Hand-over after the visit to the pool brand

The customer sells pool equipment online to private owners. They want a corded, four-wheel-drive robotic pool cleaner for the floor, walls and waterline of pools up to 12 × 6 m and 2.5 m deep, in tile, liner or painted concrete. Volume is 30,000 a year.

What it must do:
- Draw 16 m³/h through a clean filter, hold at least 4 litres of debris, and keep back anything over 0.15 mm. Dirt must stay inside when it stops.
- Let the owner empty the filter without tools and without turning the machine over. Most returns are for hair round the pump and worn parts, so both must be dealt with at home, with household tools and without opening anything sealed.
- Run three two-hour cycles a week, six months a year, for three seasons, in chlorinated or salt water with sand, and in strong sun.

Limits:
- It ships by parcel in their carton, 500 × 480 × 320 mm inside, and must survive a 0.8 m drop in it.
- At most 10.5 kg without cable.
- Owners haul it out by its handle while it is full of water: 190 N. They also tow it by the cable: 100 N, none of which may reach the connector.
- IP68.

What it connects to: their poolside supply gives isolated 30 V DC, 150 W at most, and holds the start and stop button. Their 18 m floating cable has three cores, a 7 mm sheath in an 11 mm foamed jacket, and a moulded three-pole M12 plug 15 mm across.

Our maker is a general appliance firm: sheet metal, machining, moulding of plastics and rubber, die casting, printing for prototypes, welding, powder coating and electronics assembly. It has outside suppliers for castings, forgings, springs, textiles, extrusions, motors and seals.

The designer's answer:

**1. What the pool asks of the machine**

Four cases size it:
- Climbing a wall under water, where weight, buoyancy and jet must nearly balance.
- Turning on the spot on a shallow ledge, half out of the water. At 9.5 kg each side carries 47 N; with friction of 0.8 that takes 37 N at the tread.
- Being hauled out full, 190 N on the handle.
- A clogged filter, with the pump's full suction across it.

**2. Tyres reach the wall first**

To climb, the front tyres must touch the wall before anything else. Tyres of 200 mm on a 236 mm wheelbase reach 218 mm ahead of centre; brushes, shell and handle stay behind that. At the rear, two small rollers stand 2 mm beyond the tyres and keep the shell off the wall. The machine is 438 long, 430 wide and 285 high.

**3. The pump lies on a slope**

Motor, seal, propeller and nozzle make a stack 200 mm long. Upright, it would stand through the middle of the filter. Level, its jet would push but not press. At 30° it fits under a sloping filter, and its reaction does both jobs: about 6.5 N (4.4 kg/s at some 1.5 m/s), of which 5.6 N pushes forward and 3.3 N presses the wheels down.

The 59.6 mm propeller has a pitch of 63 mm. At 2,800 rpm it would sweep 28 m³/h without slip, so I expect 16 m³/h. At 6 kPa that is 27 W of water power from a 61 W shaft.

Water enters a 245 mm wide mouth just above the floor and rises through a duct that is 218 × 19 mm at its narrowest. There it runs at 1.1 m/s, which carries sand.

**4. Two drive motors, not four**

A motor at each wheel would need four rotating seals for the drive. One planetary gear motor a side needs two, and steering comes from the difference in speed.

- A 27-tooth gear on each drive shaft turns two 32-tooth gears. Each of these turns a 17-tooth pinion in an 84-tooth ring inside a wheel. The ratio is 5.86.
- Torque: 0.9 N m × 5.86 × 0.8 = 4.2 N m a side, or 42 N at the tread against the 37 N needed. Brush drag comes off that, 2.3 N for each newton at the tips, and is to be measured.
- If one wheel takes the 5.1 N m peak, the teeth carry 61 N. At module 2 and 8 mm face that is about 13 MPa, against some 25 for acetal teeth.
- Wheels turn at about 31 rpm, 0.32 m/s without slip.
- On each side a third pinion, in the front wheel's ring, drives a brush at 150 rpm. Its tips run at 0.74 m/s, so they scrub and need no motor.

One chassis flank holds all of a side's gear bushings, so a single moulding sets the centres.

**5. One dry block, everything else flooded**

Three motors and the board share one case of glass-filled polypropylene. Three twin-lip shaft seals run on hard-chromed tracks; O-rings, four bonded seals under the pump motor's screws and one floor gasket close the rest. Separate housings would need sealed cables between them.

The pump motor loses up to 17 W (78 in, 61 out). It is screwed flat on a die-cast aluminium cap whose other side lies in the pump's flow. A plastic cap would trap that heat.

**6. A filter that lifts out of the top**

A filter emptied from below would mean turning over a wet 9.5 kg machine. Here a latched lid opens 100° and the basket lifts out by a bow. Its front cover then swings down. Inside the 2.4 mm walls it holds 4.5 litres (210 cm² side area × 214 mm mean width), behind cloth with 0.1 mm openings. A rubber flap closes the inlet when the pump stops.

When clogged, 6 kPa over the 231 × 171 mm front pushes basket and cover apart with about 235 N. Hinge and catch cannot hold that, so ribs prop both on the well's walls. A propeller's suction rises as the flow falls, so the true peak is to be tested.

**7. Weight in water**

Five closed-cell foam floats leave about 5.5 N of weight. On a wall the jet lifts as much, and its 3.3 N of pressing force gives the tyres up to 1.6 N of grip at a cautious friction of 0.5. A 5 mm hole in the lid lets trapped air out.

**8. Handle and cable**

The handle bridges a pocket at the front. A pull of 190 N, 33 mm above its feet, puts about 140 N on each of two 4 mm screws. With 6.6 mm of full thread that is 1.7 MPa in the plastic, against some 25 for ASA in shear. Webs carry the pull from the posts into the chassis.

The cable enters the machine through a bend guard in the pocket's floor. A saddle clamps its sheath to the chassis; then it runs in a channel under the left drive cap to the M12 plug. Inside the block, each motor has its own plug on the board.

**9. Power**

Pump 2.6 A, drives 2 × 1 A at 80% duty, and logic make 4.25 A, or 128 W. With every motor at its current limit it is 4.9 A, or 147 W. The cable's cores (1.0 mm², 0.7 Ω in all) drop 3 V, which slows the pump by about a tenth and weakens its jet. The pump must be wound for 27 V and the limits reset within 5 A.

**Making**

At 30,000 a year, moulds pay for all rigid plastics; they also form the bosses, snaps and seats that formed sheet could not.
- ASA, moulded, for chassis, shells, lid, handle and wheels: it stands sun. Walls are 2.8 mm, mostly with 1° of draft.
- Acetal, moulded: gears, bumpers, latch, wheel bushings. HDPE: gear bushings.
- PP, moulded: filter, nozzle, brush holders. PP-GF30: sealed case, propeller, cable clamp.
- TPU tyres and TPE brushes, moulded and stretched on.
- Foam floats, moulded; inlet lip, extruded.
- Pump cap: die-cast A380, seats turned, then powder-coated outside them.
- Drive shafts: turned 316, ground and chromed. Drive plates: stamped 304.
- Filter cloth, flap and gasket: die-cut.
- Bought: motors, bearings, seals, socket, cable, pins, screws.

**Assembly**

1. Join inlet lip and base plate to the chassis.
2. Build the motor block: socket, gear motors, shafts, caps, pump motor, propeller, nozzle, then floor with board. Leak-test it.
3. Lay it in; fit brushes, guards and bushings. The drive bushings centre the block. Add gears and pinions, then screw it down.
4. Lead the cable through the housing, plug it in and clamp it.
5. Snap the wheels in on their split bushings.
6. Fit the front floats to the chassis, and rear floats, bumpers and lid to the housing. Lower the housing along the cable; add bend guard and handle.
7. Through the open lid, drive the rear screws, clip in the pump guard and drop in the filter.

Service: the pump guard unclips inside the filter well to clear hair. A 3 mm rod through a hole in each wheel frees it. Brushes come off after the front wheels, two pinion screws and two anchor screws.

**Check against the brief**

- Carton: met, 438 × 430 × 285 mm in 500 × 480 × 320; padding and cable must share the rest. Mass: met, 9.5 of 10.5 kg.
- 4 litres: met, 4.5, or 4.2 without the flap's swing. Particles over 0.15 mm: the 0.1 mm cloth holds them; the cover's joints with basket and inlet are to be tested.
- 16 m³/h: expected by estimate once the pump is wound for 27 V, to be tested.
- 150 W: 147 W with every motor at its current limit. That leaves only 2%, so the tolerance of those limits, once reset, is to be tested.
- Emptying without tools: met, by latch, bow and push catch.
- Home repair: met for hair, wheels, tyres and brushes; missed for worn motors and shaft seals, which lie in the sealed block. The whole block is therefore sold as a leak-tested spare that the owner swaps unopened, once housing, wheels, gears and drive bushings are off. It is a dear spare, and until the swap has been tried with household tools, this need counts as missed.
- Dirt kept in at stop: flap fitted, to be tested.
- IP68 at 2.5 m, three seasons (about 470 hours), 0.8 m drop: to be tested.
- Chlorine, salt, sand and sun: to be tested; the acetal latch pad and PP nozzle need UV-stabilised grades.
- 190 N on the handle: screws hold by calculation; whole path to be tested.
- 100 N on the cable: to be tested.
- Floor: two hours can sweep some 600 m², against 162 m² of floor and walls; grip on each surface is to be tested. Walls: missed with much sand in the basket, to be tested with an empty one. Waterline: missed even then, as 0.17 litre out of the water uses up climbing's 1.7 N, and the front floats alone displace twice that. Foam must move rearward, and a narrower outlet speed up the jet, as wheels and shell leave the water too. Climbing is the narrowest margin: 1 kg of sand weighs 6 N in water and would stop it, as jet and grip leave 5.6 + 1.6 − 5.5 = 1.7 N, enough for 0.28 kg. So the controller cleans the walls first, and the manual tells the owner to start each cycle with an emptied basket. Before release, a full round of a sandy pool must show that what it draws in on the floor between climbs doesn't stop it. Is that enough for the buyer, given that more foam would cost grip on the floor?

Weak spots still open:
- The floor bends the brush blades by only 0.5 mm, which leaves little for wear; they must grow longer.
- Leaning on the fully open lid or filter cover with about 30 N may overload their stops (estimate, to be tested), which then need broader faces.
- The nozzle comes off only with the housing lifted; changing a worn propeller that way is to be tried at home.

design.py (build123d, millimetres) builds the pieces and their assembly, and ends with product, the parts list, where each made piece names the folder of its shop programs. Its other words: bodies: what moves as one, the first standing still; joins: how the copies of a body hold; joints: a tree, each at 0 in the pose drawn; after: joints that move first; holds_by: the pair that keeps a setting, or hand, or load; stops: copies that meet at the end of a range; couples: gears, screws, belts and cables; rolls: how it runs on the floor; springs: their two ends; cables: drawn only; order: each copy with the way it comes from, and how far; show: about six seconds of the product at work; comes_out: pulls right out; along: threaded on before the wire is fixed; limbs: a latch, tab or flap that bends as part of its piece; yearly: how many are made in a year; spec: the ratings, loads, sizes and flows of such a product; turn: leaves its place by turning; aside: pushed off its place meanwhile; drives: what moves each axis. Part 1 of 4:

FILE: design.py
"""Corded four-wheel-drive pool cleaner. z up, +y forward, +x to its right; the origin is on the floor between the wheels."""
import functools
import math

from build123d import *


WALL = 2.8  # of all shells
DRAFT, LEAST, SHUT = 1, 0.6, 3.5  # degrees: on walls, on ribs, bores and seats, and where a mould's halves shut on each other
BLEND, TIGHT_BLEND = WALL / 2, 1  # radii of inside corners: between walls, and at ribs or where another piece lies close
PILOT, CLEAR, BOSS, HEAD_ROOM = 3.2, 4.4, 8.6, 9.4  # diameters for the 4 mm thread-forming screws
PILOT_3, CLEAR_3, BOSS_3 = 2.4, 3.4, 6.6  # and for the 3 mm ones

# Wheels
TYRE_R, TYRE_BASE, TYRE_W, TYRE_BORE = 100, 97.4, 41, 89
AXLE_Y, AXLE_Z, WHEEL_X = 118, 100, 214  # WHEEL_X: the rims' outer faces
RIM_R, RIM_W, DISH = 90, 39, 13.5
LOBES, LOBE_D, CENTRE_RIB, CROSS_RIB, CROSS_TURN = 18, 19, 9, 2.4, 2.6
SPOKES, SPOKE_W, SPOKE_TIP, RELEASE_R, RELEASE_D, RELEASE_TURN = 3, 48, 40, 23, 3.5, 240
SPINDLE_D, SPINDLE_END, SHOULDER = 24, 62, 17
GROOVE_AT, GROOVE_W, GROOVE_D = 54, 4, 21.2
HUB_BOSS_D, HUB_BOSS_X, HUB_BORE, HUB_KEY_TURN = 54, 194, 30.4, 38
PEG_R, PEG_Z, PEG_D = 21.7, -1.2, 2.4  # the pegs that hold a wheel's two bushing halves together
GUARD_X, GUARD_R, GUARD_H = 156, 94, 16
GUARD_LOBE_TURN, GUARD_RIBS, GUARD_SCREW_R, GUARD_SCREW_TURN, GUARD_SEAT = 55, (105, 155, 205, 255), 38, 128, 10

# Gears
MODULE, FACE, BACKLASH = 2, 8, 0.36
RING_Z, PINION_Z, TRANSFER_Z, MOTOR_Z = 84, 17, 32, 27
RING_C, MOTOR_C = MODULE * (RING_Z - PINION_Z) / 2, MODULE * (TRANSFER_Z + MOTOR_Z) / 2
PINION_Y = AXLE_Y - RING_C
DRIVE_Z = AXLE_Z - math.sqrt(MOTOR_C**2 - PINION_Y**2)
GEAR_X, COUPLING_X, PINION_X = 142, 150.8, 177  # the inner gears' inner faces, the pinions' shoulders, their teeth
SQUARE, JOURNAL_D, BUSH_D, BUSH_BOSS_X, PINION_SEAT = 10, 16, 20, 175, 3.2
GEAR_WEB, BUSH_L = 3, BUSH_BOSS_X - COUPLING_X - 0.25
DRIVE_BOSS_X = GEAR_X + GEAR_WEB + 0.4 + BUSH_L  # this boss's bushing reaches in over the motor gear's hub
TONGUE_W, TONGUE_L, TONGUE_SLOT, BARB_R, BARB_L = 8, 13, 1.4, BUSH_D / 2 + 0.45, 1.2  # that bushing's catch

# Brushes
BRUSH_R, BRUSH_Z, BRUSH_FROM, BRUSH_L = 46.5, 46, 11, 135  # the floor bends the blades by the difference of the first two
BRUSH_Y = AXLE_Y + math.sqrt(RING_C**2 - (AXLE_Z - BRUSH_Z) ** 2)
BLADES, BLADE_PARTS, BLADE_GAP = 24, 5, 3.5
HOLDER_D, HOLDER_BORE, HOLDER_KEY = 36, 32, (3, 1.6)
SHELF_Z, ANCHOR_SCREWS = 99, (165, 182)  # the chassis' roof over the brushes

# Housing. Rows of the skin: z, rear y, its sweep at x = 88 and at the corner, x of the corner, x at y = -115, 10 and 115, x of the front corner, front y
SKIN = [(90, -192, 2, 4, 145, 152, 174, 173, 167, 214), (135, -191, 2, 4, 144, 151, 172, 171, 164, 212), (165, -190, 2, 4, 143, 150, 170, 169, 159, 210),
        (205, -187.5, 3, 6, 137, 143, 154, 156, 142, 203), (245, -182.5, 5, 11.5, 127, 131, 139, 139, 124, 191), (290, -176.5, 7, 18, 116, 120, 121, 119, 106, 178)]
DECK = [(-230, 250.5), (-140, 250, 500), (30, 225.5, 900), (113, 211.5, 14), (131, 197, 14), (240, 175)]  # y and z of the lid's seam
ARCH_W, ARCH_H = 103, 12  # the seam's rise across the rear
FENDER = [(-205, 140), (-203, 176), (-198, 198), (-187, 217), (-152, 227), (-100, 230), (-50, 219), (0, 190), (40, 140)]  # y and z on the centre line,
FENDER_SHOULDER = [(-203, 140), (-201.5, 176), (-198, 198), (-186, 219), (-152, 229), (-102, 230), (-54, 216), (-8, 186), (30, 140)]  # at its shoulder
FENDER_EDGE = [(-190, 140), (-188, 168), (-184, 182), (-172, 193), (-146, 202), (-108, 208), (-72, 196), (-38, 174), (-10, 140)]  # and beyond its lip
FENDER_X = (50, 122, 166, 178)
FENDER_LIP = [(120, -250), (169, -203), (175.5, -172), (175, -95), (169, -40), (150, 10), (110, 70)]  # plan at z = 180
SCOOP = [(-62, 275), (-12, 212), (32, 185), (70, 193), (104, 208), (124, 275)]  # y and z of the finger scoops
SCOOP_X = 133
SIDE_X, ARCH_R = 155, {-AXLE_Y: 103, AXLE_Y: 96}  # the flanks behind the wheels, and the wheel arches
SEAM, SEAM_GAP = [(-240, 173), (-130, 173), (20, 137), (148, 137), (168, 102), (250, 102)], 0.3  # between housing and chassis
GRILLE_Y, GRILLE_Z, GRILLE_R, GRILLE_HOLE = -196, 180, 40, 43.5
VANES, GRILLE_RING, GRILLE_HUB = 16, 28.5, 8
HOOD_R, HOOD_H, HOOD_LEAN = 69, 12.5, 9
TUB_REAR, TUB_FRONT, TUB_NARROW, TUB_WIDE, TUB_FLOOR = -157, 105, 108, 126, 48  # the filter well
TUB_SEAT, HUMP_R, HUMP_CORNER = 3, 37, 21  # its floor above the pump's axis, and its hump over the motor
POCKET_X, POCKET_Y, POCKET_Z, HANDLE_FOOT = 83, 149, 150, 3.4  # the handle's pocket
HANDLE = [(30, 215), (62, 213), (77, 208), (75, 188), (75, 172), (57, 172), (57, 183), (55, 188), (25, 189)]  # half its plan, behind the tyres so that they meet a wall first
HANDLE_TOP, HANDLE_ARCH, HANDLE_HOLLOW = 198, 173, 189.5  # z of its top and of the room for fingers, y where its hollow begins
REAR_POST, FRONT_POST = (85, -144, 143), (66, 182, POCKET_Z - WALL)  # where the housing is screwed down
CABLE_EXIT, CABLE_HOLE, BEND_GUARD_H = (-63, 161), 17, 30  # beside the room for fingers; the hole passes the plug
JACKET_D = 11  # the foamed jacket that floats the cable; it ends in the bend guard
CLAMP_AT, CLAMP_SCREWS, CLAMP_T, CLAMP_BITE, CHANNEL_X = (-100, 138, 109), 9.5, 3, 1, -123  # the cable's clamp on the chassis and its channel on the base plate
MOUTH_Y, MOUTH_W, DUCT_W, DUCT_D = 86.5, 245, 218, 19
BUMPER_X, BUMPER_SCREW_Z, BUMPER_SEAT = 94, 230, TUB_REAR + 0.78
BUMPER = [(194.5, -204, 7.6, 6), (195, -213, 11, 8), (210, -215, 12, 8.4), (212.5, -197, 12.2, 10.6), (221, -188.6, 12.2, 11), (237, -185, 9.8, 9), (246, -182.8, 5.4, 4.8), (246.6, -182, 2, 1.6)]  # z, y of its face, half widths
BUMPER_BACK = [(-198.6, 193), (-194.8, 203), (-192.6, 207), (-189.8, 211), (-182.8, 218), (-176.8, 250)]  # y and z: it lies on the band and the wall above
ROLLER_Y, ROLLER_Z, ROLLER_D, ROLLER_W, ROLLER_PIN, ROLLER_PIN_L, PIN_RECESS = -208.5, 204, 23, 8, 4, 14, 7
# The floats leave some 5.5 N of weight under water, which both axles share and the jet lifts on a wall
REAR_FLOAT, REAR_FLOAT_PINS, FRONT_FLOAT_PINS = (135.3, -122, 213), (-140, -104), [(120, 176), (136, 165)]
REAR_FLOAT_H, FLOAT_FOOT_H = 91, 28
FLOAT_FOOT = [(10.5, 30, 5), (-39, 30, 5), (-39, 12, 5), (-79, 12, 5)]  # half its plan from the float's pins; its tongue passes the chassis' rear post

# Lid. Rows of its top: y, z on the centre line, x and z of the hump's edge, of the valley's foot and of the shoulder's ridge, and z beyond the skirt
LID_TOP = [(-200, 272, 70, 266, 76, 265, 104, 257, 236), (-150, 279.5, 70, 272.5, 76, 271.5, 102, 267, 244), (-100, 283.5, 68, 273, 74, 271.5, 100, 270, 238),
           (-40, 285.5, 62, 271, 68, 259, 100, 268, 231), (30, 282, 51, 266.5, 57, 249, 104, 265, 222), (100, 268, 38, 256, 44, 233, 110, 256, 211),
           (140, 256, 27, 247, 33, 219, 112, 240, 198), (163, 214, 12, 213.4, 20, 210, 112, 226, 190), (222, 178, 10, 177.8, 18, 177.5, 104, 181, 166)]
LID_LAP, LID_GAP, NOTCH_Y, LID_OPEN = 0.6, 0.9, 158, 100
BADGE_AT, BADGE_TILT, BADGE, GATE_SINK = (0, -131, 279.2), 4, [(12, -19, 7), (14, 19, 5)], 0.5
HINGE_X, HINGE_Y, HINGE_Z, HINGE_D, HINGE_L = 16.3, -173.5, 268, 3, 30  # the middle of the right pin
HINGE_END, HINGE_RIB, HINGE_POCKET, ARM_W, ARM_X = HINGE_X + HINGE_L / 2, 2.4, 3, 5.8, 8.8  # ARM_X: from a pin's middle to its two arms
ARM_R, ARM_STOP, ARM_FOOT = 3.15, (7.2, -3.65), 15.4  # from the pin: an arm's nose, the end of the face that stops the lid, and the front of its foot
KEEPER, KEEPER_D, KEEPER_T = (HINGE_X, HINGE_Y + 4.7, HINGE_Z - HINGE_D / 2), 11, 0.8  # the washer that keeps a pin in the lid's pockets
VENT_Y, VENT_D = -40, 5  # lets the air out at the lid's crown
RIM_RIB, RIB_GAP = [(113, TUB_REAR - 0.8, 6), (131, 20, 300), (131.5, 146.5, 8)], 0.02  # half the plan of the rib that closes the filter well
LATCH_Z, LATCH_REAR, LATCH_FRONT, LATCH_TRAVEL, LATCH_GAP, LATCH_SCREWS = 243, 92, 136, 5, 0.7, (112, 124)
CATCH_Y, CATCH_Z, SPRING_D, SPRING_L, SPRING_WIRE = 137.5, 210, 4, 14, 0.4

# Lower body
SLOPE, BELLY_Z = 9, 31.6  # the underside falls toward the front; its height at y = 0
TAIL = [(-201.5, 205), (-198.5, 135), (-194, 88), (-173, 63)]  # y and z on the centre line
TAIL_FLANK = [(-180, 205), (-176, 135), (-171, 97), (-158, 71)]
PANEL = [(108, 190, 45), (133, 164, 60), (150.5, 100, 120), (150.5, 0)]  # half its outline, x and z
PANEL_GAP = 0.8  # to the housing; it takes up the scatter of three mouldings
RECESS_TOP, RECESS_END, RECESS_DEEP, RECESS_RIB_X, RECESS_RIB_W = 131.5, -157, 2.4, 77, 11
SKID = [(-162, 64.5), (-150, 53), (-90, 40.5), (5, 34)]  # y and z of the skids' crests
PLATE_END, LIP_T, LIP_Z = 64, 2, 17  # the base plate's front edge and the lip before it
BASE_SCREWS = [(110, -144, 72), (-110, -144, 72), (0, -163, 72), (137, 54, 33), (-137, 54, 33)]  # x, y, and z of the joint

# Motor block. Its own frame lies on the drive shafts' axis, parallel to the underside
CASE_X, CASE_Y, CASE_R, STEM_X, STEM_Y, STEM_TOP = 110, 25.5, 25, 50, -121, -14
FLANGE_Z, FLANGE_W, FLANGE_T, FLANGE_END, GASKET_T, GASKET_GAP = -26, 10.5, 3, 3.5, 2, 1.6
GASKET_EDGES, GROOVE_EDGES, FLOOR_LIP = (0.2, -2.6), (1.2, -3.2), 7  # outside and inside, from the case's outer face
FLOOR_Z = FLANGE_Z - GASKET_GAP
FLOOR_SCREWS = [(0, 31), (0, -126.5), *((s * x, y) for s in (1, -1) for x, y in ((52, 31), (104, 31), (104, -31), (55.5, -31), (55.5, -73), (55.5, -118)))]
FEET, FOOT_T = [(s * 80, t * 43) for s in (1, -1) for t in (1, -1)], 4
COLLAR_R, COLLAR_L, SPIGOT_R, CAP_SCREW_R, PLATE_T, KEY_W, KEY_DEEP = 24.3, 14, 20.1, 29.5, 1.5, 4, 1.6
GEAR_MOTOR_D, GEAR_MOTOR_BOX, GEAR_MOTOR_CAN, GEAR_MOTOR_PCD, GEAR_MOTOR_PILOT, TERMINAL_R = 36, 33, 57, 28, 22, 11.8
MOTOR_SHAFT, MOTOR_FLAT, MOTOR_SHAFT_L, TAPPED = 8, 7, 20, 7
SHAFT_D, SHAFT_COLLAR, SHAFT_FROM, SHAFT_END, SET_SCREW_AT, CROSS_PIN_AT, CROSS_PIN, CROSS_PIN_L = 12, 18, 3.5, 40, 7.5, 30.5, 3, 20
BEARING_AT, BEARING_BORE, BEARING_D, BEARING_W, SEAL_AT, SEAL_D, SEAL_W = 12, 15, 24, 5, 19.2, 22, 7  # bearing 6802; seals 12 x 22 x 7 and 8 x 22 x 7
BEARING_SEAT, BEARING_FLOAT = BEARING_D + 0.02, 0.6  # bored after moulding; the outer ring slides in it
CORD, SQUEEZED, DRIVE_O_RING, PLATE_O_RING, PUMP_O_RING = 2, 1.5, 40, 35, 63
INLET_AT, INLET_HOLE, INLET_FLAT, INLET_WALL, INLET_O_RING, INLET_CORD, PLUG_L, LEAD_D = (-96, -1), 16.2, 7, 2.85, 18, 1.5, 50, 7  # M12 connector on an M16 x 1.5 neck
BOARD_Y, BOARD_W, BOARD_L, BOARD_T, BOARD_UP = -81, 86, 66, 1.6, 6
BOARD_SCREWS = [(s * 38.5, t * 28.5) for s in (1, -1) for t in (1, -1)]
SOCKETS = {"supply": (-25, -26), "pump": (24, -26), "left": (-37, 15), "right": (37, 15)}  # on the board
SUPPLY_PITCH, PUMP_PITCH = 3.96, 3  # JST VH for the supply and Molex Micro-Fit 3.0 for the pump, so that neither plug fits the other's socket

# Pump; lengths are along its axis from the grille's centre
PUMP_TILT, THROAT_R, THROAT_AT, FLARE_AT, SHROUD_END, PUMP_CAP_AT, PUMP_FACE = 30, 30.4, 22, 29, 60, 102, 114
PUMP_D, PUMP_L, PUMP_PCD, PUMP_PILOT, PUMP_HUMP_R, PUMP_WALL, PUMP_CAP_T, PUMP_NOSE_R = 57, 85, 38, 25, 36, 3.4, 4, 31.5
PUMP_SCREWS, PUMP_SCREW_DEPTH, NOZZLE_SCREW = [(s * x, h) for x, h in ((27.5, 27.5), (37, -21)) for s in (1, -1)], 10, (43, -8)
PROPELLER_R, PROPELLER_BLADES, PROPELLER_PITCH, PROPELLER_SWEEP, PROPELLER_HUB, PROPELLER_SEAT, PROPELLER_L = 29.8, 3, 63, 90, 15, 16, 19
HUMP_END = WALL + 1 - PUMP_CAP_AT  # the wall that closes the filter well's hump round the pump cap
CAGE_R, CAGE_FROM, CAGE_SLOTS, CAGE_PITCH, CAGE_TABS, LEDGE = 36.2, 58, 4, 9.3, (68, 88), 2.7

# Filter
BASKET_Y, BASKET_REAR, BASKET_WIDE, BASKET_NARROW, BASKET_WALL, COVER_X = 72.9, -151, 115.5, 100, 2.4, 118
BASKET = [(BASKET_Y, 56.8), (60, 59.5), (30, 103.5), (BASKET_REAR, 205), (BASKET_REAR - 1, 249), (BASKET_Y, 228)]  # y and z
BASKET_PULL, MESH_T, BAR, FRAME, WINDOW_CORNER = 10, 0.3, 6, 9, 12
WINDOW_Z, WINDOW_W, WINDOW_H, FLAP_STUDS, FLAP_Z, FLAP_T = 178, 190, 40, (-80, 0, 80), 211.4, 1
COVER_HINGE, COVER_PIN, EAR_X, COVER_OPEN = (BASKET_Y + 0.3, 52), 4, (COVER_X + 0.3, COVER_X + 3.3), 194
BEAM_RIBS, BEAM_RIB_T = (9, 15), 1.8  # behind the basket's upper front edge
BEAM_RIB = [(31, -2.6), (111, -2.6), (111, 3), (46, 7, 15), (31, 19)]  # x and height over that edge; it passes under the lid's valley
ROCKER_Z, ROCKER_PAD, LUG_Y, LUG_Z, LUG_BITE = 235, 86, 47.7, 233.4, 2  # the cover's push catch, and the basket's lug for it
# As the mesh clogs, the pump's suction forces basket and cover apart; ribs prop both on the well's walls
PROP_T, PROP_PITCH, REAR_PROP_X = 2, 53, 80
TOE_PROP, TOE_GAP = [(48.1, 62.9), (61, 59.8), (49.9, 76.5)], 0.2  # y and z, above the open cover's duct; and the play to the wall
REAR_PROP, REAR_GAP = [(-151, 216), (-157, 222), (-151, 248)], 0.6  # ramped, to slide past the open lid; inboard of the bumpers' screws
FRONT_PROP, FRONT_GAP = [(98, 140), (104, 175), (104, 186), (98, 187)], 0.4
CHEEK_Z, CHEEK_H, CHEEK_DEEP, CHEEK_GAP = 155, 110, 6, 0.4  # the cover's cheeks, which keep the basket's flanks from bulging


def tan(degrees):
    return math.tan(math.radians(degrees))


def polar(r, degrees):
    return r * math.cos(math.radians(degrees)), r * math.sin(math.radians(degrees))


def both(half):
    """An outline that is symmetric about u = 0, from its right half."""
    return [*half, *((-p[0], *p[1:]) for p in reversed(half))]


def shifted(points, by):
    """A closed outline of corners (u, v) or (u, v, radius), grown all round."""
    way = math.copysign(1, sum(a[0] * b[1] - b[0] * a[1] for a, b in zip(points, [*points[1:], points[0]])))
    out = []
    for a, p, b in zip([points[-1], *points], points, [*points[1:], points[0]]):
        u, v = Vector(p[0] - a[0], p[1] - a[1]).normalized(), Vector(b[0] - p[0], b[1] - p[1]).normalized()
        step = Vector(u.Y + v.Y, -u.X - v.X) * (way * by / (1 + u.dot(v)))
        out.append((p[0] + step.X, p[1] + step.Y, *(r + by * way * math.copysign(1, u.cross(v).Z) for r in p[2:])))
    return out


def sketch(points, plane=Plane.XY):
    """A face from corners (u, v), or (u, v, radius) where one is rounded."""
    runs = []
    for a, p, b in zip([points[-1], *points], points, [*points[1:], points[0]]):
        at = Vector(*p[:2])
        u, v = (Vector(*a[:2]) - at).normalized(), (Vector(*b[:2]) - at).normalized()
        if len(p) > 2 and p[2] > 0:
            half = math.acos(u.dot(v)) / 2
            back = p[2] / math.tan(half)
            runs.append([at + u * back, at + (u + v).normalized() * (p[2] / math.sin(half) - p[2]), at + v * back])
        else:
            runs.append([at])
    edges = []
    for run, following in zip(runs, [*runs[1:], runs[0]]):
        edges += [Edge.make_three_point_arc(*run)] if len(run) > 1 else []
        edges += [Edge.make_line(run[-1], following[0])] if (run[-1] - following[0]).length > 1e-6 else []
    face = Face(Wire(edges))
    return plane * (face if face.normal_at().Z > 0 else -face)


def rectangle(w, h, r=0, at=(0, 0)):
    return [(at[0] + i * w / 2, at[1] + j * h / 2, *([r] if r else [])) for i, j in ((1, -1), (1, 1), (-1, 1), (-1, -1))]


def prism(points, start, end, draft=0, plane=Plane.XY):
    """The outline at start, drawn along the plane's normal to end; draft narrows it on the way, a negative one widens it."""
    if draft < 0:
        return prism(shifted(points, abs(end - start) * tan(-draft)), end, start, -draft, plane)
    face, way = sketch(points), Vector(0, 0, abs(end - start))
    solid = Solid.extrude_taper(face, way, draft) if draft else Solid.extrude(face, way)
    return plane * (Pos(0, 0, start) * (solid if solid.center().Z * (end - start) > 0 else solid.mirror(Plane.XY)))


def turned(points, plane=Plane.XY):
    """A section of corners (r, z) or (r, z, radius), revolved about the plane's normal."""
    return plane * Solid.revolve(sketch(points, Plane.XZ), 360, Axis.Z)


def pin(d, start, end, draft=LEAST, at=(0, 0), plane=Plane.XY):
    """A round boss or core, d across at start; draft narrows it toward end."""
    return plane * (Pos(*at) * turned([(0, start), (d / 2, start), (d / 2 - abs(end - start) * tan(draft), end), (0, end)]))


def spans(count, sharp, closed):
    """A control polygon as parabolas from the middle of one leg to the middle of the next; each control point is the mean of two corners."""
    out = []
    for i in range(count):
        a, b = (i - 1) % count, (i + 1) % count
        if i not in sharp:
            out.append([(a, a if a in sharp else i), (i, i), (b, b if b in sharp else i)])
        elif b in sharp and (closed or b):
            out.append([(i, i), (b, b)])
    return out


def inset(net, wall):
    """A control net moved inward by wall; its first and last rows stay in their planes."""
    rows, count = len(net), len(net[0])
    normal = lambda i, j: (net[i + 1][(j + 1) % count] - net[i][j % count]).cross(net[i + 1][j % count] - net[i][(j + 1) % count]).normalized()
    middle = sum((p for row in net for p in row), Vector()) / (rows * count)
    way = math.copysign(1, sum(normal(i, j).dot(middle - net[i][j]) for i in range(rows - 1) for j in range(count)))
    out = []
    for i, row in enumerate(net):
        flat = sum((a.cross(b) for a, b in zip(row, [*row[1:], row[0]])), Vector()).normalized()
        out.append([])
        for j, p in enumerate(row):
            round_it = [normal(k, m) for k in (i - 1, i) if 0 <= k < rows - 1 for m in (j - 1, j)]
            n = sum(round_it, Vector())
            n = (n - flat * n.dot(flat) if i in (0, rows - 1) else n).normalized()
            out[-1].append(p + n * (way * wall * len(round_it) / sum(n.dot(m) for m in round_it)))
    return out


def sculpted(rows, wall=0, sharp=()):
    """A smooth solid inside a net of control points: closed rows, one after another. sharp: the columns that are creases. With wall: the room inside."""
    net = [[Vector(p) for p in row] for row in rows]
    net = inset(net, wall) if wall else net
    across, along = spans(len(net[0]), sharp, True), spans(len(net), (0, len(net) - 1), False)
    point = lambda r, c: sum((net[i][j] for i in r for j in c), Vector()) / 4
    faces = [Face.make_bezier_surface([[point(r, c) for c in a] for r in b]) for a in across for b in along]
    faces += [Face(Wire([Edge.make_bezier(*(point((i, i), c) for c in a)) for a in across])) for i in (0, len(net) - 1)]
    return Solid(Shell(faces))


def pair(solid):
    """A feature of the right side, and its mirror image on the left."""
    return [solid, solid.mirror(Plane.YZ)]


def corners(shape, way=1, least=25, most=180):
    """Its sharp edges, at which the faces turn by least to most degrees: way 1 gives the inside corners, -1 the outside ones."""
    sides, found = {}, ShapeList()
    for face in shape.faces():
        for edge in face.edges():
            sides.setdefault(edge, []).append((face, edge))
    for (a, edge), (b, _) in (two for two in sides.values() if len(two) == 2):
        u, v = a.normal_at(edge @ 0.5), b.normal_at(edge @ 0.5)
        if least < u.get_angle(v) < most and way * u.cross(v).dot(edge % 0.5) < 0:
            found.append(edge)
    return found


def eased(room, radius, low=-400, high=400):
    """A room with its edges between two heights rounded, which rounds the inside corners of the piece that it is cut from."""
    return room.fillet(radius, corners(room, -1).filter_by_position(Axis.Z, low, high))


def teeth(count, tip, root, thinner, z=0):
    """The outline of an involute gear with a tooth on +x; tip and root in modules from the pitch circle."""
    pitch = MODULE * count / 2
    base, outer, inner = pitch * math.cos(math.radians(20)), pitch + tip * MODULE, pitch - root * MODULE
    roll = lambda r: math.degrees(math.tan(a := math.acos(min(base / r, 1))) - a)
    half = lambda r: math.degrees((math.pi * MODULE / 2 - thinner) / 2 / pitch) + roll(pitch) - roll(r)
    low = max(base, inner)
    edges = []
    for k in range(count):
        at = lambda r, side, more=0: Vector(*polar(r, (k + more) * 360 / count + side * half(r)), z)
        flank = (low, (low + outer) / 2, outer)
        edges += [Edge.make_line(at(inner, -1), at(low, -1))] if low > inner else []
        edges += [Edge.make_three_point_arc(*(at(r, -1) for r in flank)), Edge.make_line(at(outer, -1), at(outer, 1)), Edge.make_three_point_arc(*(at(r, 1) for r in flank[::-1]))]
        edges += [Edge.make_line(at(low, 1), at(inner, 1))] if low > inner else []
        edges.append(Edge.make_line(at(inner, 1), at(inner, -1, 1)))
    return Face(Wire(edges))


SIDE = Plane.YZ  # sketches in y and z, drawn along x
BACK = Plane.XZ  # sketches in x and z, drawn toward the rear
PUMP = Plane((0, GRILLE_Y, GRILLE_Z), x_dir=(1, 0, 0), z_dir=(0, *polar(1, 180 - PUMP_TILT)))  # z along the jet from the grille's centre, y up
BLOCK = Plane((0, 0, DRIVE_Z), x_dir=(1, 0, 0), z_dir=(0, *polar(1, 90 - SLOPE)))  # the motor block, parallel to the underside
IN_BLOCK = Plane(BLOCK.location.inverse() * PUMP.location)  # the pump's frame as the motor block sees it


def axle(side, x, y, z, turn=0):
    """A place on a cross axis: its z points outward on that side, its x is turned from forward toward up."""
    return Location(Plane((side * x, y, z), x_dir=(0, *polar(1, turn)), z_dir=(side, 0, 0)))


# ---------------------------------------------------------------- outer forms; t is the depth under the outer face


def skin(t):
    rows = [[(x, y, z) for x, y in both([(45, rear), (88, rear + b), (corner, rear + c), ((corner + x1) / 2, rear + c + 40), (x1, -115), (x2, 10), (x3, 115), (x4, front - 16), (60, front)])]
            for z, rear, b, c, corner, x1, x2, x3, x4, front in SKIN]
    return sculpted(rows, t)


def fender(t):
    """The band across the rear that runs on over both rear wheels."""
    right = list(zip(FENDER_X, (FENDER, [(y + 1, z + 0.5 * (z > 140)) for y, z in FENDER], FENDER_SHOULDER, FENDER_EDGE)))
    rows = [[(x, y, z) for y, z in row] for x, row in sorted(both(right))]
    lip = [[(x - math.copysign(lean, x), y, z) for x, y in both(FENDER_LIP)] for z, lean in ((130, -6), (250, 8.4))]
    return sculpted(rows, t, sharp=(0, len(FENDER) - 1)) & sculpted(lip, t)


def hood(t):
    """The cowl over the grille."""
    plane = Plane((0, GRILLE_Y + 8, GRILLE_Z), x_dir=(1, 0, 0), z_dir=(0, *polar(1, 180 - HOOD_LEAN)))
    return turned([(0, -10), (HOOD_R + 3 - 1.3 * t, -10), (HOOD_R - 8 - 0.8 * t, HOOD_H - 8 - 0.8 * t, 22 - t), (GRILLE_HOLE + 2 - 0.4 * t, HOOD_H - t), (0, HOOD_H - t)], plane)


def scoop(t):
    """The right finger scoop; its back leans out toward the bottom."""
    rows = []
    for x, size in ((SCOOP_X, 0.72), (SCOOP_X, 0.96), (165, 1.03), (195, 1.12)):
        outline = shifted([(40 + (y - 40) * size, 250 + (z - 250) * size) for y, z in SCOOP], t * (0.3 if size < 0.9 else 1))
        rows.append([(x - t + (245 - z) * 0.14, y, z) for y, z in outline])
    return sculpted(rows, sharp=(0, len(SCOOP) - 1))


def deck(t):
    """All that lies under the lid's seam."""
    flat = prism(shifted([*DECK, (240, 0), (-230, 0)], -t), -200, 200, plane=SIDE)
    radius = (ARCH_W**2 + ARCH_H**2) / (2 * ARCH_H)
    arch = pin(2 * (radius - t), -TUB_REAR - 8, 225, 0, (0, DECK[0][1] + ARCH_H - radius), BACK) & prism(rectangle(2 * ARCH_W + 60, 600), 235, 300)
    under = flat + arch
    return under.fillet(12, corners(under, 1, 5, 25)) if t > 0 else under


def handle_pocket(t):
    return eased(prism(shifted(both([(POCKET_X - 2, POCKET_Y, 10), (POCKET_X + 2, 260)]), t), POCKET_Z - t, 260, -2), TIGHT_BLEND + t, high=POCKET_Z + 1)


@functools.cache
def housing_form(t):
    trough = turned([(r + t * (r > 0), x) for x, r in both([(52, 10.3), (78, 13), (110, 13), (110, 0)][::-1])], SIDE.shift_origin((0, HINGE_Y, HINGE_Z)))  # the lid's skirt swings through it
    return (skin(t).fuse(fender(t), hood(t)) & (deck(t) - trough)).cut(*pair(scoop(t)), handle_pocket(t))


def well_floor():
    """y and z of the filter well's floor, which lies on the pump and steps down in front of the motor block."""
    over_pump = lambda y: GRILLE_Z + (TUB_SEAT + WALL) / math.cos(math.radians(PUMP_TILT)) - (y - GRILLE_Y) * tan(PUMP_TILT)
    step = DRIVE_Z + 33
    knee = GRILLE_Y + (over_pump(GRILLE_Y) - step) / tan(PUMP_TILT)
    return [(-190, over_pump(-190)), (knee, step, 20), (22, step, 12), (49, 68, 20), (52, TUB_FLOOR, 4), (130, TUB_FLOOR), (130, 300), (-190, 300)]


def well_form(t):
    plan = both([(TUB_NARROW, TUB_REAR, 9), (TUB_WIDE, 20, 300), (TUB_WIDE, TUB_FRONT, 5)])
    return prism(shifted(plan, t), 270, 30, DRAFT) & prism(shifted(well_floor(), t), -150, 150, plane=SIDE)


@functools.cache
def filter_well(t):
    """The room for the filter, grown by t."""
    r = HUMP_R + WALL - t
    hump = prism(both([(r + 0.9, -30), (r - 0.2, r, HUMP_CORNER + WALL - t)]), HUMP_END - t, -290, plane=PUMP) & prism(rectangle(200, 240, at=(0, -83 - t)), 0, 300, DRAFT)
    return eased(well_form(t), TIGHT_BLEND + t, high=180) - hump + pair(pin(12 + 2 * t, REAR_POST[2] + WALL - t, 175, -DRAFT, REAR_POST[:2]))


def flank(t, lean):
    """What lies inside the walls behind the wheels; lean 1 narrows it downward."""
    return prism(shifted(both([(SIDE_X - 22, -212), (SIDE_X, -186, 30), (SIDE_X, 235)]), -t), 100, 235, -lean * LEAST)


def arches(t):
    return [pin(2 * (r + t), s * 140, s * 230, 0, (y, AXLE_Z), SIDE) - flank(0.2 + t, 1) for s in (1, -1) for y, r in ARCH_R.items()]


def under_seam(up):
    return prism([*((y, z + up) for y, z in SEAM), (250, -50), (-240, -50)], -240, 240, plane=SIDE)


def panel_outline(grow, front):
    return prism(shifted(both(PANEL), grow), -front, 245, plane=BACK)


def grille_notch(grow, way):
    """The opening round the grille: way 1 in the housing above it, -1 in the panel below."""
    r = GRILLE_HOLE + grow
    crown = r * tan(45 - SHUT / 2)
    return prism(both([(crown, GRILLE_Z + way * r, r - 0.5), (crown + (r + 40) * tan(SHUT), GRILLE_Z - way * 40)]), 176, 245, plane=BACK)


def belly(y):
    return BELLY_Z - y * tan(SLOPE)


@functools.cache
def lower_form(t):
    """The rounded tail and sloping underside that base plate and chassis share."""
    right = []
    for x, tail, sweep, lift, share in ((45, TAIL, 0, 0, 1), (108, TAIL, 1.5, 0, 1), (SIDE_X - 0.7 * t, TAIL, 4, 0, 1), (SIDE_X - 0.7 * t, TAIL_FLANK, 0, 7, 0.6)):
        outline = [*((y + sweep, z) for y, z in tail), *((y, belly(y) + lift) for y in (-128, 225)), (225, tail[0][1])]
        right.append((x, shifted(outline, -t * share)))
    return sculpted([[(x, y, z) for y, z in row] for x, row in both(right[::-1])], sharp=(0, 5, 6))


def recesses(t):
    """The four shallow fields in the tail, between three bevelled ribs."""
    grow = 0.85 * t
    field = prism(shifted(both([(135, RECESS_TOP - 1, 32), (141, 30)]), grow), 140, 230, plane=BACK)
    behind = prism([(-240, 20), (RECESS_END + grow + 3, 20), (RECESS_END + grow - 7, 150), (-240, 150)], -170, 170, plane=SIDE)
    line = [*TAIL, (-128, belly(-128)), (-100, 205)]
    rows, half = list(zip(shifted(line, 2 - t), shifted(line, -9 - t)))[:-1], RECESS_RIB_W / 2 - 0.4 * t
    ribs = [sculpted([[(x - half + 2, *a), (x + half - 2, *a), (x + half + 9, *b), (x - half - 9, *b)] for a, b in rows], sharp=range(4)) for x in (-RECESS_RIB_X, 0, RECESS_RIB_X)]
    return (field & behind).cut(*ribs, lower_form(t + RECESS_DEEP))


def lid_top(t):
    rows = []
    for y, top, hump_x, hump_z, foot_x, foot_z, ridge_x, ridge_z, edge_z in LID_TOP:
        half = [(hump_x / 2, top), (hump_x, hump_z), (foot_x, foot_z), ((foot_x + ridge_x) / 2, foot_z + (ridge_z - foot_z) * 0.3), (ridge_x, ridge_z), (168, edge_z), (168, 140)]
        rows.append([(x, y, z) for x, z in both(half)])
    return sculpted(rows, t, sharp=(1, 2, 5, 6, 7, 8, 11, 12))


def latch_plan(rear):
    return both([(16, rear, 4), (11, LATCH_FRONT, 7)])


@functools.cache
def lid_form(t):
    notch = prism(shifted(both([(POCKET_X, NOTCH_Y, 20), (POCKET_X + 14, 250)]), t), 160, 290, -2)
    pocket = eased(prism(shifted(latch_plan(LATCH_REAR), t), LATCH_Z - t, 290, -DRAFT), LATCH_GAP + t, high=LATCH_Z + 1)
    return (skin(t - LID_LAP) & lid_top(t)).cut(notch, pocket)


# ---------------------------------------------------------------- shells


def pump_way(grow):
    """Where nozzle, guard and pump cap come through the filter well's walls; each is followed within 0.3."""
    steps = [(THROAT_R + 3, -12), (THROAT_R + 3.3, 1.5 - CAGE_FROM), (CAGE_R + 0.3, 1.5 - CAGE_FROM), (CAGE_R + 0.3, HUMP_END), (PUMP_NOSE_R + 0.3, HUMP_END), (PUMP_NOSE_R + 0.4, HUMP_END - 6)]
    return turned([(0, -12), *((r + grow, z) for r, z in steps), (0, HUMP_END - 6)], PUMP)


HINGE = SIDE.shift_origin((0, HINGE_Y, HINGE_Z))
ARMS = [s * (HINGE_X + k * ARM_X) for s in (1, -1) for k in (-1, 1)]


def hinge_arms():
    """The open lid's skirt bears under them. A rib beside each ties the filter well to the rear wall."""
    arm = [(-ARM_R, -ARM_R, ARM_R - 0.1), (0, -ARM_R), ARM_STOP, (ARM_STOP[0], -10), (ARM_FOOT, -10), (ARM_FOOT - 0.2, 5.5, 6), (-ARM_R, ARM_R - 0.2, ARM_R - 0.1)]
    arms = [prism(arm, -40, 40, plane=HINGE) & prism(rectangle(ARM_W, 40, at=(x, HINGE_Y)), HINGE_Z - 11, HINGE_Z + 7, LEAST) for x in ARMS]
    ribs = [prism(rectangle(1.8, 30, at=(x, TUB_REAR - 16)), HINGE_Z - 6, HINGE_Z - 30, LEAST) & housing_form(WALL / 2)
            for x in (s * (HINGE_X + k * (ARM_X + 4.9)) for s in (1, -1) for k in (-1, 1))]
    return [*arms, *ribs]


def hinge_windows(grow):
    """The mould's core rises through these to the arms' undersides."""
    return [prism(rectangle(ARM_W + 0.1 + grow, ARM_STOP[0] + 3.9, at=(x, HINGE_Y + ARM_STOP[0] / 2 - 1.9)), HINGE_Z - 4, HINGE_Z - 20, -SHUT) for x in ARMS]


def keeper_windows():
    """Between a pin's arms; they pass its keeper and the driver."""
    return pair(prism(rectangle(KEEPER_D + 0.6, KEEPER_D + 0.8, at=KEEPER[:2]), HINGE_Z - 20, HINGE_Z - 4, LEAST))


def latch_staple():
    """Stands on the deck, which stays closed under it; its bar is bevelled to lead the hook in."""
    top = CATCH_Z + 3.2
    side = [(CATCH_Y - 0.2, 193.4), (CATCH_Y + 5.7, 193.4), (CATCH_Y + 5.5, top), (CATCH_Y + 1.5, top), (CATCH_Y, top - 1.5)]
    return (prism(side, -12, 12, plane=SIDE) & prism(rectangle(21, 20, at=(0, CATCH_Y)), 193, top, LEAST)) - staple_window()


def staple_window():
    return prism(both([(7.5, 190), (7.5, CATCH_Z + 0.2)]), 1 - CATCH_Y, -CATCH_Y - 8, -LEAST, BACK)


def bumper_holes():
    """The bumpers' bosses pass the skin and are screwed from inside the filter well."""
    return pair(pin(CLEAR, -TUB_REAR - 6, 170, 0, (BUMPER_X, BUMPER_SCREW_Z), BACK) + pin(BOSS + 0.6, -TUB_REAR + 1.9, 200, -LEAST, (BUMPER_X, BUMPER_SCREW_Z), BACK))


def housing_room():
    """The hollow round the filter well; the flanks hang in it under the fenders."""
    between_wheels = prism(rectangle(400, 72, at=(0, -16)), 100, 240, DRAFT)
    room = eased(housing_form(WALL) - filter_well(WALL), BLEND, 145) - flank(0, 1).cut(flank(1.9, -1), between_wheels)
    roots = corners(room, -1).filter_by_position(Axis.Y, -200, -60).filter_by_position(Axis.Z, 200, 230)
    return room.fillet(TIGHT_BLEND, [e for e in roots if abs(e.center().X) > SIDE_X - 16])


def make_housing():
    with BuildPart() as housing:
        add(housing_form(0).cut(*arches(0)) + (filter_well(WALL) & prism(rectangle(400, 400), 0, 172)))
        add(housing_room(), mode=Mode.SUBTRACT)
        add(under_seam(0).fuse(panel_outline(PANEL_GAP, -176), grille_notch(0, 1)) - filter_well(WALL), mode=Mode.SUBTRACT)
        add(filter_well(0), mode=Mode.SUBTRACT)
        add([*hinge_arms(), latch_staple(),
             *(p for y in REAR_FLOAT_PINS for p in pair(pin(4.4, 226.5, REAR_FLOAT[2] - 28, at=(REAR_FLOAT[0], y)))),  # pins of the rear floats
             prism(rectangle(DUCT_W + 3.6, DUCT_D + 3.6, 3.8, (0, MOUTH_Y)), TUB_FLOOR - 1, TUB_FLOOR + 4, 2)])  # collar that locates the filter
        add([pump_way(0), *hinge_windows(0), *keeper_windows(), *bumper_holes(), prism(rectangle(DUCT_W, DUCT_D, 2, (0, MOUTH_Y)), TUB_FLOOR - 5, TUB_FLOOR + 6, DRAFT),
             *(pin(HEAD_ROOM, POCKET_Z - 5, POCKET_Z + 2, 0, (0, y)) for y in ANCHOR_SCREWS),  # they drain the pocket and give the brush anchor's screws a way out
             pin(CABLE_HOLE, POCKET_Z - 5, POCKET_Z + 2, 0, CABLE_EXIT), pin(HINGE_D + 0.2, -30, 30, 0, plane=HINGE),
             *(h for x, y, z in (REAR_POST, FRONT_POST) for h in pair(pin(CLEAR, z - 1, z + 4, 0, (x, y))))], mode=Mode.SUBTRACT)
    return housing.part


BADGE_PLANE = Plane(BADGE_AT, x_dir=(1, 0, 0), z_dir=(0, *polar(1, 90 + BADGE_TILT)))


def latch_slot(grow):
    length = LATCH_SCREWS[1] - LATCH_SCREWS[0] + BOSS_3 + LATCH_TRAVEL
    return prism(rectangle(BOSS_3 + 0.3 + grow, length + grow, BOSS_3 / 2, (0, (sum(LATCH_SCREWS) - LATCH_TRAVEL) / 2)), LATCH_Z - WALL - 1, LATCH_Z + 1)


def lid_knuckles():
    """Three full ribs tie the skirt to the lid's top. Each pin's ends lie in pockets on their sides, and a washer screwed to a boss shuts it in."""
    r, top, low = HINGE_D / 2 + 0.05, HINGE_Z + 12, -4.2
    slab = lambda side, x, w: prism(side, -40, 40, plane=HINGE) & prism(rectangle(w, 160, at=(x, HINGE_Y)), HINGE_Z + low, top, -LEAST)
    ribs = [slab([(-6, 12), (-6, low), (20, low), (52, 12)], k * 2 * HINGE_X, HINGE_RIB - 0.1) for k in (-1, 0, 1)]
    fork = lambda deep: [(-6, 12), (-6, low), *both([(-r - 0.5, low), (-r - 0.05, low + 0.8), (-r, deep, r - 0.05)]), (5.2, low), (6, 12)]
    pockets = [slab(fork(deep), HINGE_X + k * (HINGE_L / 2 - HINGE_POCKET / 2 + 0.3), HINGE_POCKET + 0.4) for k, deep in ((-1, r + 3), (1, r))]  # the outer ones carry the lid
    return [*ribs, *(p for solid in (*pockets, pin(6, KEEPER[2], top, -LEAST, KEEPER[:2])) for p in pair(solid))]


def lid_ribs():
    """The lid rests on one rib all round, which the suction draws tight on the deck; four short ones hold the filter down."""
    plan = both(RIM_RIB)
    inner = shifted(both([(RIM_RIB[0][0] + 0.4, RIM_RIB[0][1] - 0.3, 6), (*RIM_RIB[1][:2], 300), (RIM_RIB[2][0] - 0.4, RIM_RIB[2][1] - 0.8, 8)]), -2.2)
    rim = prism(plan, 285, 185, 0.55) - prism(inner, 285, 185, -0.55)
    stays = [prism(rectangle(2, long, at=at), 280, z + 0.5, 0.55) for long, at, z in ((7, (40, BASKET_REAR), BASKET[4][1]), (14, (70, BASKET_Y + 1), BASKET[5][1] + 1))]
    return [rim - deck(-RIB_GAP), *(p for stay in stays for p in pair(stay))]


def lid_room():
    """In two halves, with its corners rounded along the skirt, under the hump, and round the latch's pocket and the notch."""
    rear, front = (lid_form(WALL) & prism(rectangle(400, 300, at=(0, y)), 100, 300) for y in (-200, 100))
    skirt = corners(rear, -1).filter_by_position(Axis.Y, HINGE_Y - 10, TUB_REAR).filter_by_position(Axis.Z, LATCH_Z, 300)
    pocket = corners(front, -1).filter_by_position(Axis.Y, LATCH_REAR - 4, LATCH_FRONT + 4).filter_by_position(Axis.X, -20, 20)
    front = front.fillet(BLEND, pocket)
    creases = corners(front, -1).filter_by_position(Axis.Z, CATCH_Z - 10, 300)
    notch = [e for e in creases if e.center().Y > NOTCH_Y - 6 and 30 < abs(e.center().X) < POCKET_X + 7]
    return rear.fillet(BLEND, skirt), front.fillet(BLEND, [*creases.filter_by_position(Axis.Y, 0, LATCH_REAR - 7), *notch])


def make_lid():
    land = [tuple(Vector(p).rotate(Axis.Z, -LID_OPEN))[:2] for p in ((0, -ARM_R), ARM_STOP, (ARM_STOP[0], 0), (0, 0))]  # where the arms stop it
    with BuildPart() as lid:
        add(lid_form(0))
        add([*lid_room(), deck(-LID_GAP), *(prism(land, x - ARM_W / 2 - 0.2, x + ARM_W / 2 + 0.2, plane=HINGE) for x in ARMS)], mode=Mode.SUBTRACT)
        add([rib & lid_form(WALL / 2) for rib in (*lid_knuckles(), *lid_ribs())])
        add(prism(rectangle(3.8, 2.4, at=(0, LATCH_REAR - 1.2)), LATCH_Z - 2, LATCH_Z - WALL - SPRING_D, LEAST))  # the latch spring's seat
        add([latch_slot(0), prism(shifted(both(BADGE), 0.1), 0, 4, -10, BADGE_PLANE), pin(VENT_D, 275, 290, 0, (0, VENT_Y)), *pair(pin(PILOT_3, KEEPER[2], KEEPER[2] + 6.3, at=KEEPER[:2]))], mode=Mode.SUBTRACT)
    return lid.part


def make_badge():
    with BuildPart() as badge:
        extrude(sketch(both(BADGE)), 2.2, taper=4)
        fillet(badge.edges().group_by(Axis.Z)[-1], 1)
        add(pin(6, 0, GATE_SINK, 45), mode=Mode.SUBTRACT)  # the gate's vestige lies in it
    return badge.part


PAD_CROWN = Plane((0, 116, 262), x_dir=(1, 0, 0), z_dir=(0, *polar(1, 70)))


def make_latch_pad():
    """The thumb pad that frees the lid when it is pushed rearward."""
    plan = shifted(latch_plan(LATCH_REAR + LATCH_TRAVEL), -LATCH_GAP)
    with BuildPart() as pad:
        add(prism(plan, LATCH_Z, 275, DRAFT) & prism(rectangle(80, 80), 0, -40, plane=PAD_CROWN))
        add(prism(shifted(plan, -2), LATCH_Z - 1, 275, DRAFT) & prism(rectangle(80, 80), -2.2, -40, plane=PAD_CROWN), mode=Mode.SUBTRACT)
        add([pin(BOSS_3, LATCH_Z - WALL - 0.2, 268, -0.55, (0, y)) & prism(rectangle(80, 80), -1, -40, plane=PAD_CROWN) for y in LATCH_SCREWS])
        fillet(corners(pad.part), TIGHT_BLEND)
        add([prism(rectangle(16, 3.4, 1.6, (0, y)), -0.5, 0.9, 30, PAD_CROWN) for y in (-9, -1, 7)])
        add([pin(PILOT_3, LATCH_Z - WALL - 0.2, 268, 0.55, (0, y)) & prism(rectangle(80, 80), -2, -40, plane=PAD_CROWN) for y in LATCH_SCREWS], mode=Mode.SUBTRACT)
    return pad.part


HOOK_Z = LATCH_Z - WALL - 0.2  # top of the latch hook
HOOK_LEAN = (HOOK_Z - CATCH_Z) * tan(SHUT)  # of its leg

def make_latch_hook():
    """Hangs under the pad, with the spring in a trough, two cheeks, and a barb that catches under the staple. Its ramp runs to the leg's rear edge, so that it meets the staple first."""
    leg = CATCH_Y - 0.8
    side = [(LATCH_REAR + 1, HOOK_Z), (leg - HOOK_LEAN, HOOK_Z, 3), (leg, CATCH_Z), (leg + 3, CATCH_Z), (leg + 3, CATCH_Z - 0.8), (leg - 2.9, CATCH_Z - 7.5), (leg - 3.9, CATCH_Z - 7.5), (leg - 3.4 - HOOK_LEAN, HOOK_Z - 3, 1.5), (LATCH_REAR + 1, HOOK_Z - 3)]
    with BuildPart() as hook:
        add(prism(side, -10, 10, plane=SIDE) & prism(rectangle(14, 80, at=(0, 120)), HOOK_Z + 1, CATCH_Z - 8, LEAST))
        add(pair(prism([(LATCH_REAR + 10, HOOK_Z - 2), (leg - 1.5 - HOOK_LEAN, HOOK_Z - 2), (leg - 2, CATCH_Z + 4)], 0, 10, plane=SIDE) & prism(rectangle(2.2, 80, at=(5.85, 120)), HOOK_Z - 1, CATCH_Z, LEAST)))
        add(prism(rectangle(8.4, SPRING_L + 0.5, at=(0, LATCH_REAR + SPRING_L / 2 + 1.3)), HOOK_Z - 2, HOOK_Z - SPRING_D - 2.2, LEAST))
        add([prism(rectangle(SPRING_D + 0.4, SPRING_L + 2, at=(0, LATCH_REAR + SPRING_L / 2 - 1)), HOOK_Z - SPRING_D - 0.1, HOOK_Z + 1, -LEAST),
             *(pin(CLEAR_3, HOOK_Z - 4, HOOK_Z + 1, 0, (0, y)) for y in LATCH_SCREWS)], mode=Mode.SUBTRACT)
    return hook.part


def foot_at(x, y):
    """Middle of one of the motor block's feet, in the product's frame."""
    return BLOCK.from_local_coords((x, y, FLANGE_Z + WALL / 2))


def skids(t):
    """The tail's three ribs run on under the belly, and stiffen it."""
    half = RECESS_RIB_W / 2 - 0.4 * t
    skid = sculpted([[(u, y, z + t + up) for u, up in both([(half, 0), (half + 9, 9)])] for y, z in SKID], sharp=range(4))
    skid = skid.fillet(t, corners(skid, -1, most=60)) if t else skid  # its groove inside is rounded
    return [Pos(x, 0, 0) * skid for x in (-RECESS_RIB_X, 0, RECESS_RIB_X)]


@functools.cache
def base_form(t):
    return lower_form(t).fuse(*skids(t)) - recesses(t)


def make_base_plate():
    round_fields = corners(base_form(WALL), -1).filter_by_position(Axis.Y, GRILLE_Y - 4, RECESS_END - 13).filter_by_position(Axis.Z, 80, RECESS_TOP + WALL)
    with BuildPart() as plate:
        add(base_form(0))
        add([base_form(WALL).fillet(TIGHT_BLEND, round_fields), grille_notch(0, -1)], mode=Mode.SUBTRACT)
        add(panel_outline(0, PLATE_END), mode=Mode.INTERSECT)
        feet = [foot_at(*f) for f in FEET]
        bosses = [*(pin(HEAD_ROOM + 4.4, z, z - 22, -DRAFT, (x, y)) for x, y, z in BASE_SCREWS), *(pin(BOSS, f.Z - FOOT_T / 2, f.Z - 18, -DRAFT, (f.X, f.Y)) for f in feet)]
        add([b & base_form(WALL / 2) for b in bosses])
        fillet([e for e in plate.edges(Select.NEW) if abs(e.center().X) > RECESS_RIB_X + 20 or e.center().Y > SKID[-1][0]], TIGHT_BLEND)  # the others stand in the skids' grooves
        rail = prism([(y, belly(y) + up) for y, up in ((-50, 1.4), (50, 1.4), (50, WALL + 8.5), (-50, WALL + 8.5))], -140, -100, plane=SIDE)
        add([rail & prism(rectangle(2.2, 82, at=(CHANNEL_X + s * (LEAD_D / 2 + 0.85), 3)), 22, 52, LEAST) for s in (1, -1)])  # they pinch the cable under the left drive cap
        add([*(pin(HEAD_ROOM, z - WALL, z - 25, -DRAFT, (x, y)) + pin(CLEAR, z - 4, z + 1, 0, (x, y)) for x, y, z in BASE_SCREWS),
             *(pin(PILOT, f.Z - FOOT_T / 2, f.Z - FOOT_T / 2 - 8.6, at=(f.X, f.Y)) for f in feet)], mode=Mode.SUBTRACT)
    return plate.part


FLANK_IN = SIDE_X - 2.6  # the chassis' flanks inside, at their thinnest
TAB_Y, TAB_W = 56.5, 17  # the tabs for the base plate's front screws, as wide as the rear cross bar
BRUSH_ROOM = [(TUB_FRONT - 5, -10), (TUB_FRONT - 4.4, TUB_FLOOR - 2 * WALL, BLEND), (TUB_FRONT + 2.4, TUB_FLOOR - 2 * WALL, BLEND + WALL), (TUB_FRONT + 3.2, SHELF_Z - WALL, 48), (240, SHELF_Z - WALL), (240, -10)]


def chassis_room(grow):
    """The inside of the chassis, open upward."""
    front = [(TUB_FRONT - 7.8, -10), (TUB_FRONT - 7.2, TUB_FLOOR - WALL), (TUB_FRONT - 0.4, TUB_FLOOR - WALL, BLEND), (TUB_FRONT + 0.4, SHELF_Z, 50.8), (240, SHELF_Z), (240, 260), (-240, 260), (-240, -10)]
    between_flanks = prism(rectangle(2 * (FLANK_IN + grow) + 0.6, 500), 204, 0, 0.55) & prism(shifted(front, grow), -170, 170, plane=SIDE)
    return lower_form(WALL + 0.3 - grow) & eased(between_flanks, TIGHT_BLEND + grow, TUB_FLOOR, SHELF_Z + 1)


def brush_room():
    return eased(prism(BRUSH_ROOM, -170, 170, plane=SIDE) & prism(rectangle(2 * FLANK_IN + 0.4, 520), -10, 110, LEAST), TIGHT_BLEND, TUB_FLOOR, SHELF_Z)


def mouth(t):
    """The suction mouth, which narrows into the filter's duct."""
    top = TUB_FLOOR - WALL
    sections = ((MOUTH_W + 6, PLATE_END + LIP_T + WALL - 1.5, TUB_FRONT - 7.4, 12), (DUCT_W + 1, MOUTH_Y - DUCT_D / 2 - 0.5, TUB_FRONT - 8, top + (0 if t else 0.5)))
    return Solid.make_loft([sketch(rectangle(w + 2 * t, b - a + 1.4 * t, 3 + t, (0, (a + b) / 2 - 0.3 * t)), Plane.XY.offset(z)).outer_wire() for w, a, b, z in sections], True)


def guard_screws():
    return [tuple(Vector(-AXLE_Y, AXLE_Z) + Vector(polar(GUARD_SCREW_R, GUARD_LOBE_TURN + s * GUARD_SCREW_TURN)))[:2] for s in (1, -1)]


PINIONS = [(-PINION_Y, AXLE_Z), (PINION_Y, AXLE_Z), (BRUSH_Y, BRUSH_Z)]
BUSHINGS = [*((BUSH_BOSS_X, *at) for at in PINIONS), (DRIVE_BOSS_X, 0, DRIVE_Z)]  # one flank carries all of a side's gears, and so sets their centres
CLAMP_HOLES = [(CLAMP_AT[0], CLAMP_AT[1] + s * CLAMP_SCREWS) for s in (1, -1)]


def clamp_seat():
    """Two bosses, and between them two notched ribs that bite the cable's sheath."""
    x, y, z = CLAMP_AT
    ribs = [prism(rectangle(1.8, 2 * CLAMP_SCREWS, at=(x + s * 2.6, y)), z, 80, -LEAST) - pin(LEAD_D, x - 10, x + 10, 0, (y, z), SIDE) for s in (1, -1)]
    return [p - prism(shifted(BRUSH_ROOM, 1), -170, 170, plane=SIDE) for p in (*ribs, *(pin(BOSS, z, 80, -LEAST, at) for at in CLAMP_HOLES))]


def hub_boss():
    """Two tubes and eight ribs; z along the axle. The cell on +x takes the fin of the bushing's tab."""
    r0, r1 = HUB_BORE / 2 + 2.9, HUB_BOSS_D / 2 - 2.7
    cell = [(*polar(r0, -19), BLEND), (*polar(r1, -20), BLEND), (r1 + 0.8, 0, r1 - 4), (*polar(r1, 20), BLEND), (*polar(r0, 19), BLEND), (r0 + 0.8, 0, r0 - 4)]
    with BuildPart() as boss:
        add(pin(HUB_BOSS_D, SIDE_X - 1, HUB_BOSS_X))
        with PolarLocations(0, 8):
            add(eased(prism(cell, HUB_BOSS_X, SIDE_X, 0.55), TIGHT_BLEND - 0.1, high=SIDE_X + 1), mode=Mode.SUBTRACT)
    return boss.part


def hub_bore():
    bore = turned([(0, FLANK_IN - 1.4), (HUB_BORE / 2 - 0.43, FLANK_IN - 1.4), (HUB_BORE / 2, HUB_BOSS_X - 0.8), (HUB_BORE / 2 + 0.8, HUB_BOSS_X), (0, HUB_BOSS_X)])
    return bore.fuse(prism(rectangle(HUB_BORE / 2 + 1.6, 2.6, at=(-HUB_BORE / 4 - 0.8, 0)), HUB_BOSS_X, HUB_BOSS_X - 9, LEAST), prism(rectangle(10, 3.5, at=(17, 0)), HUB_BOSS_X, SIDE_X, LEAST))
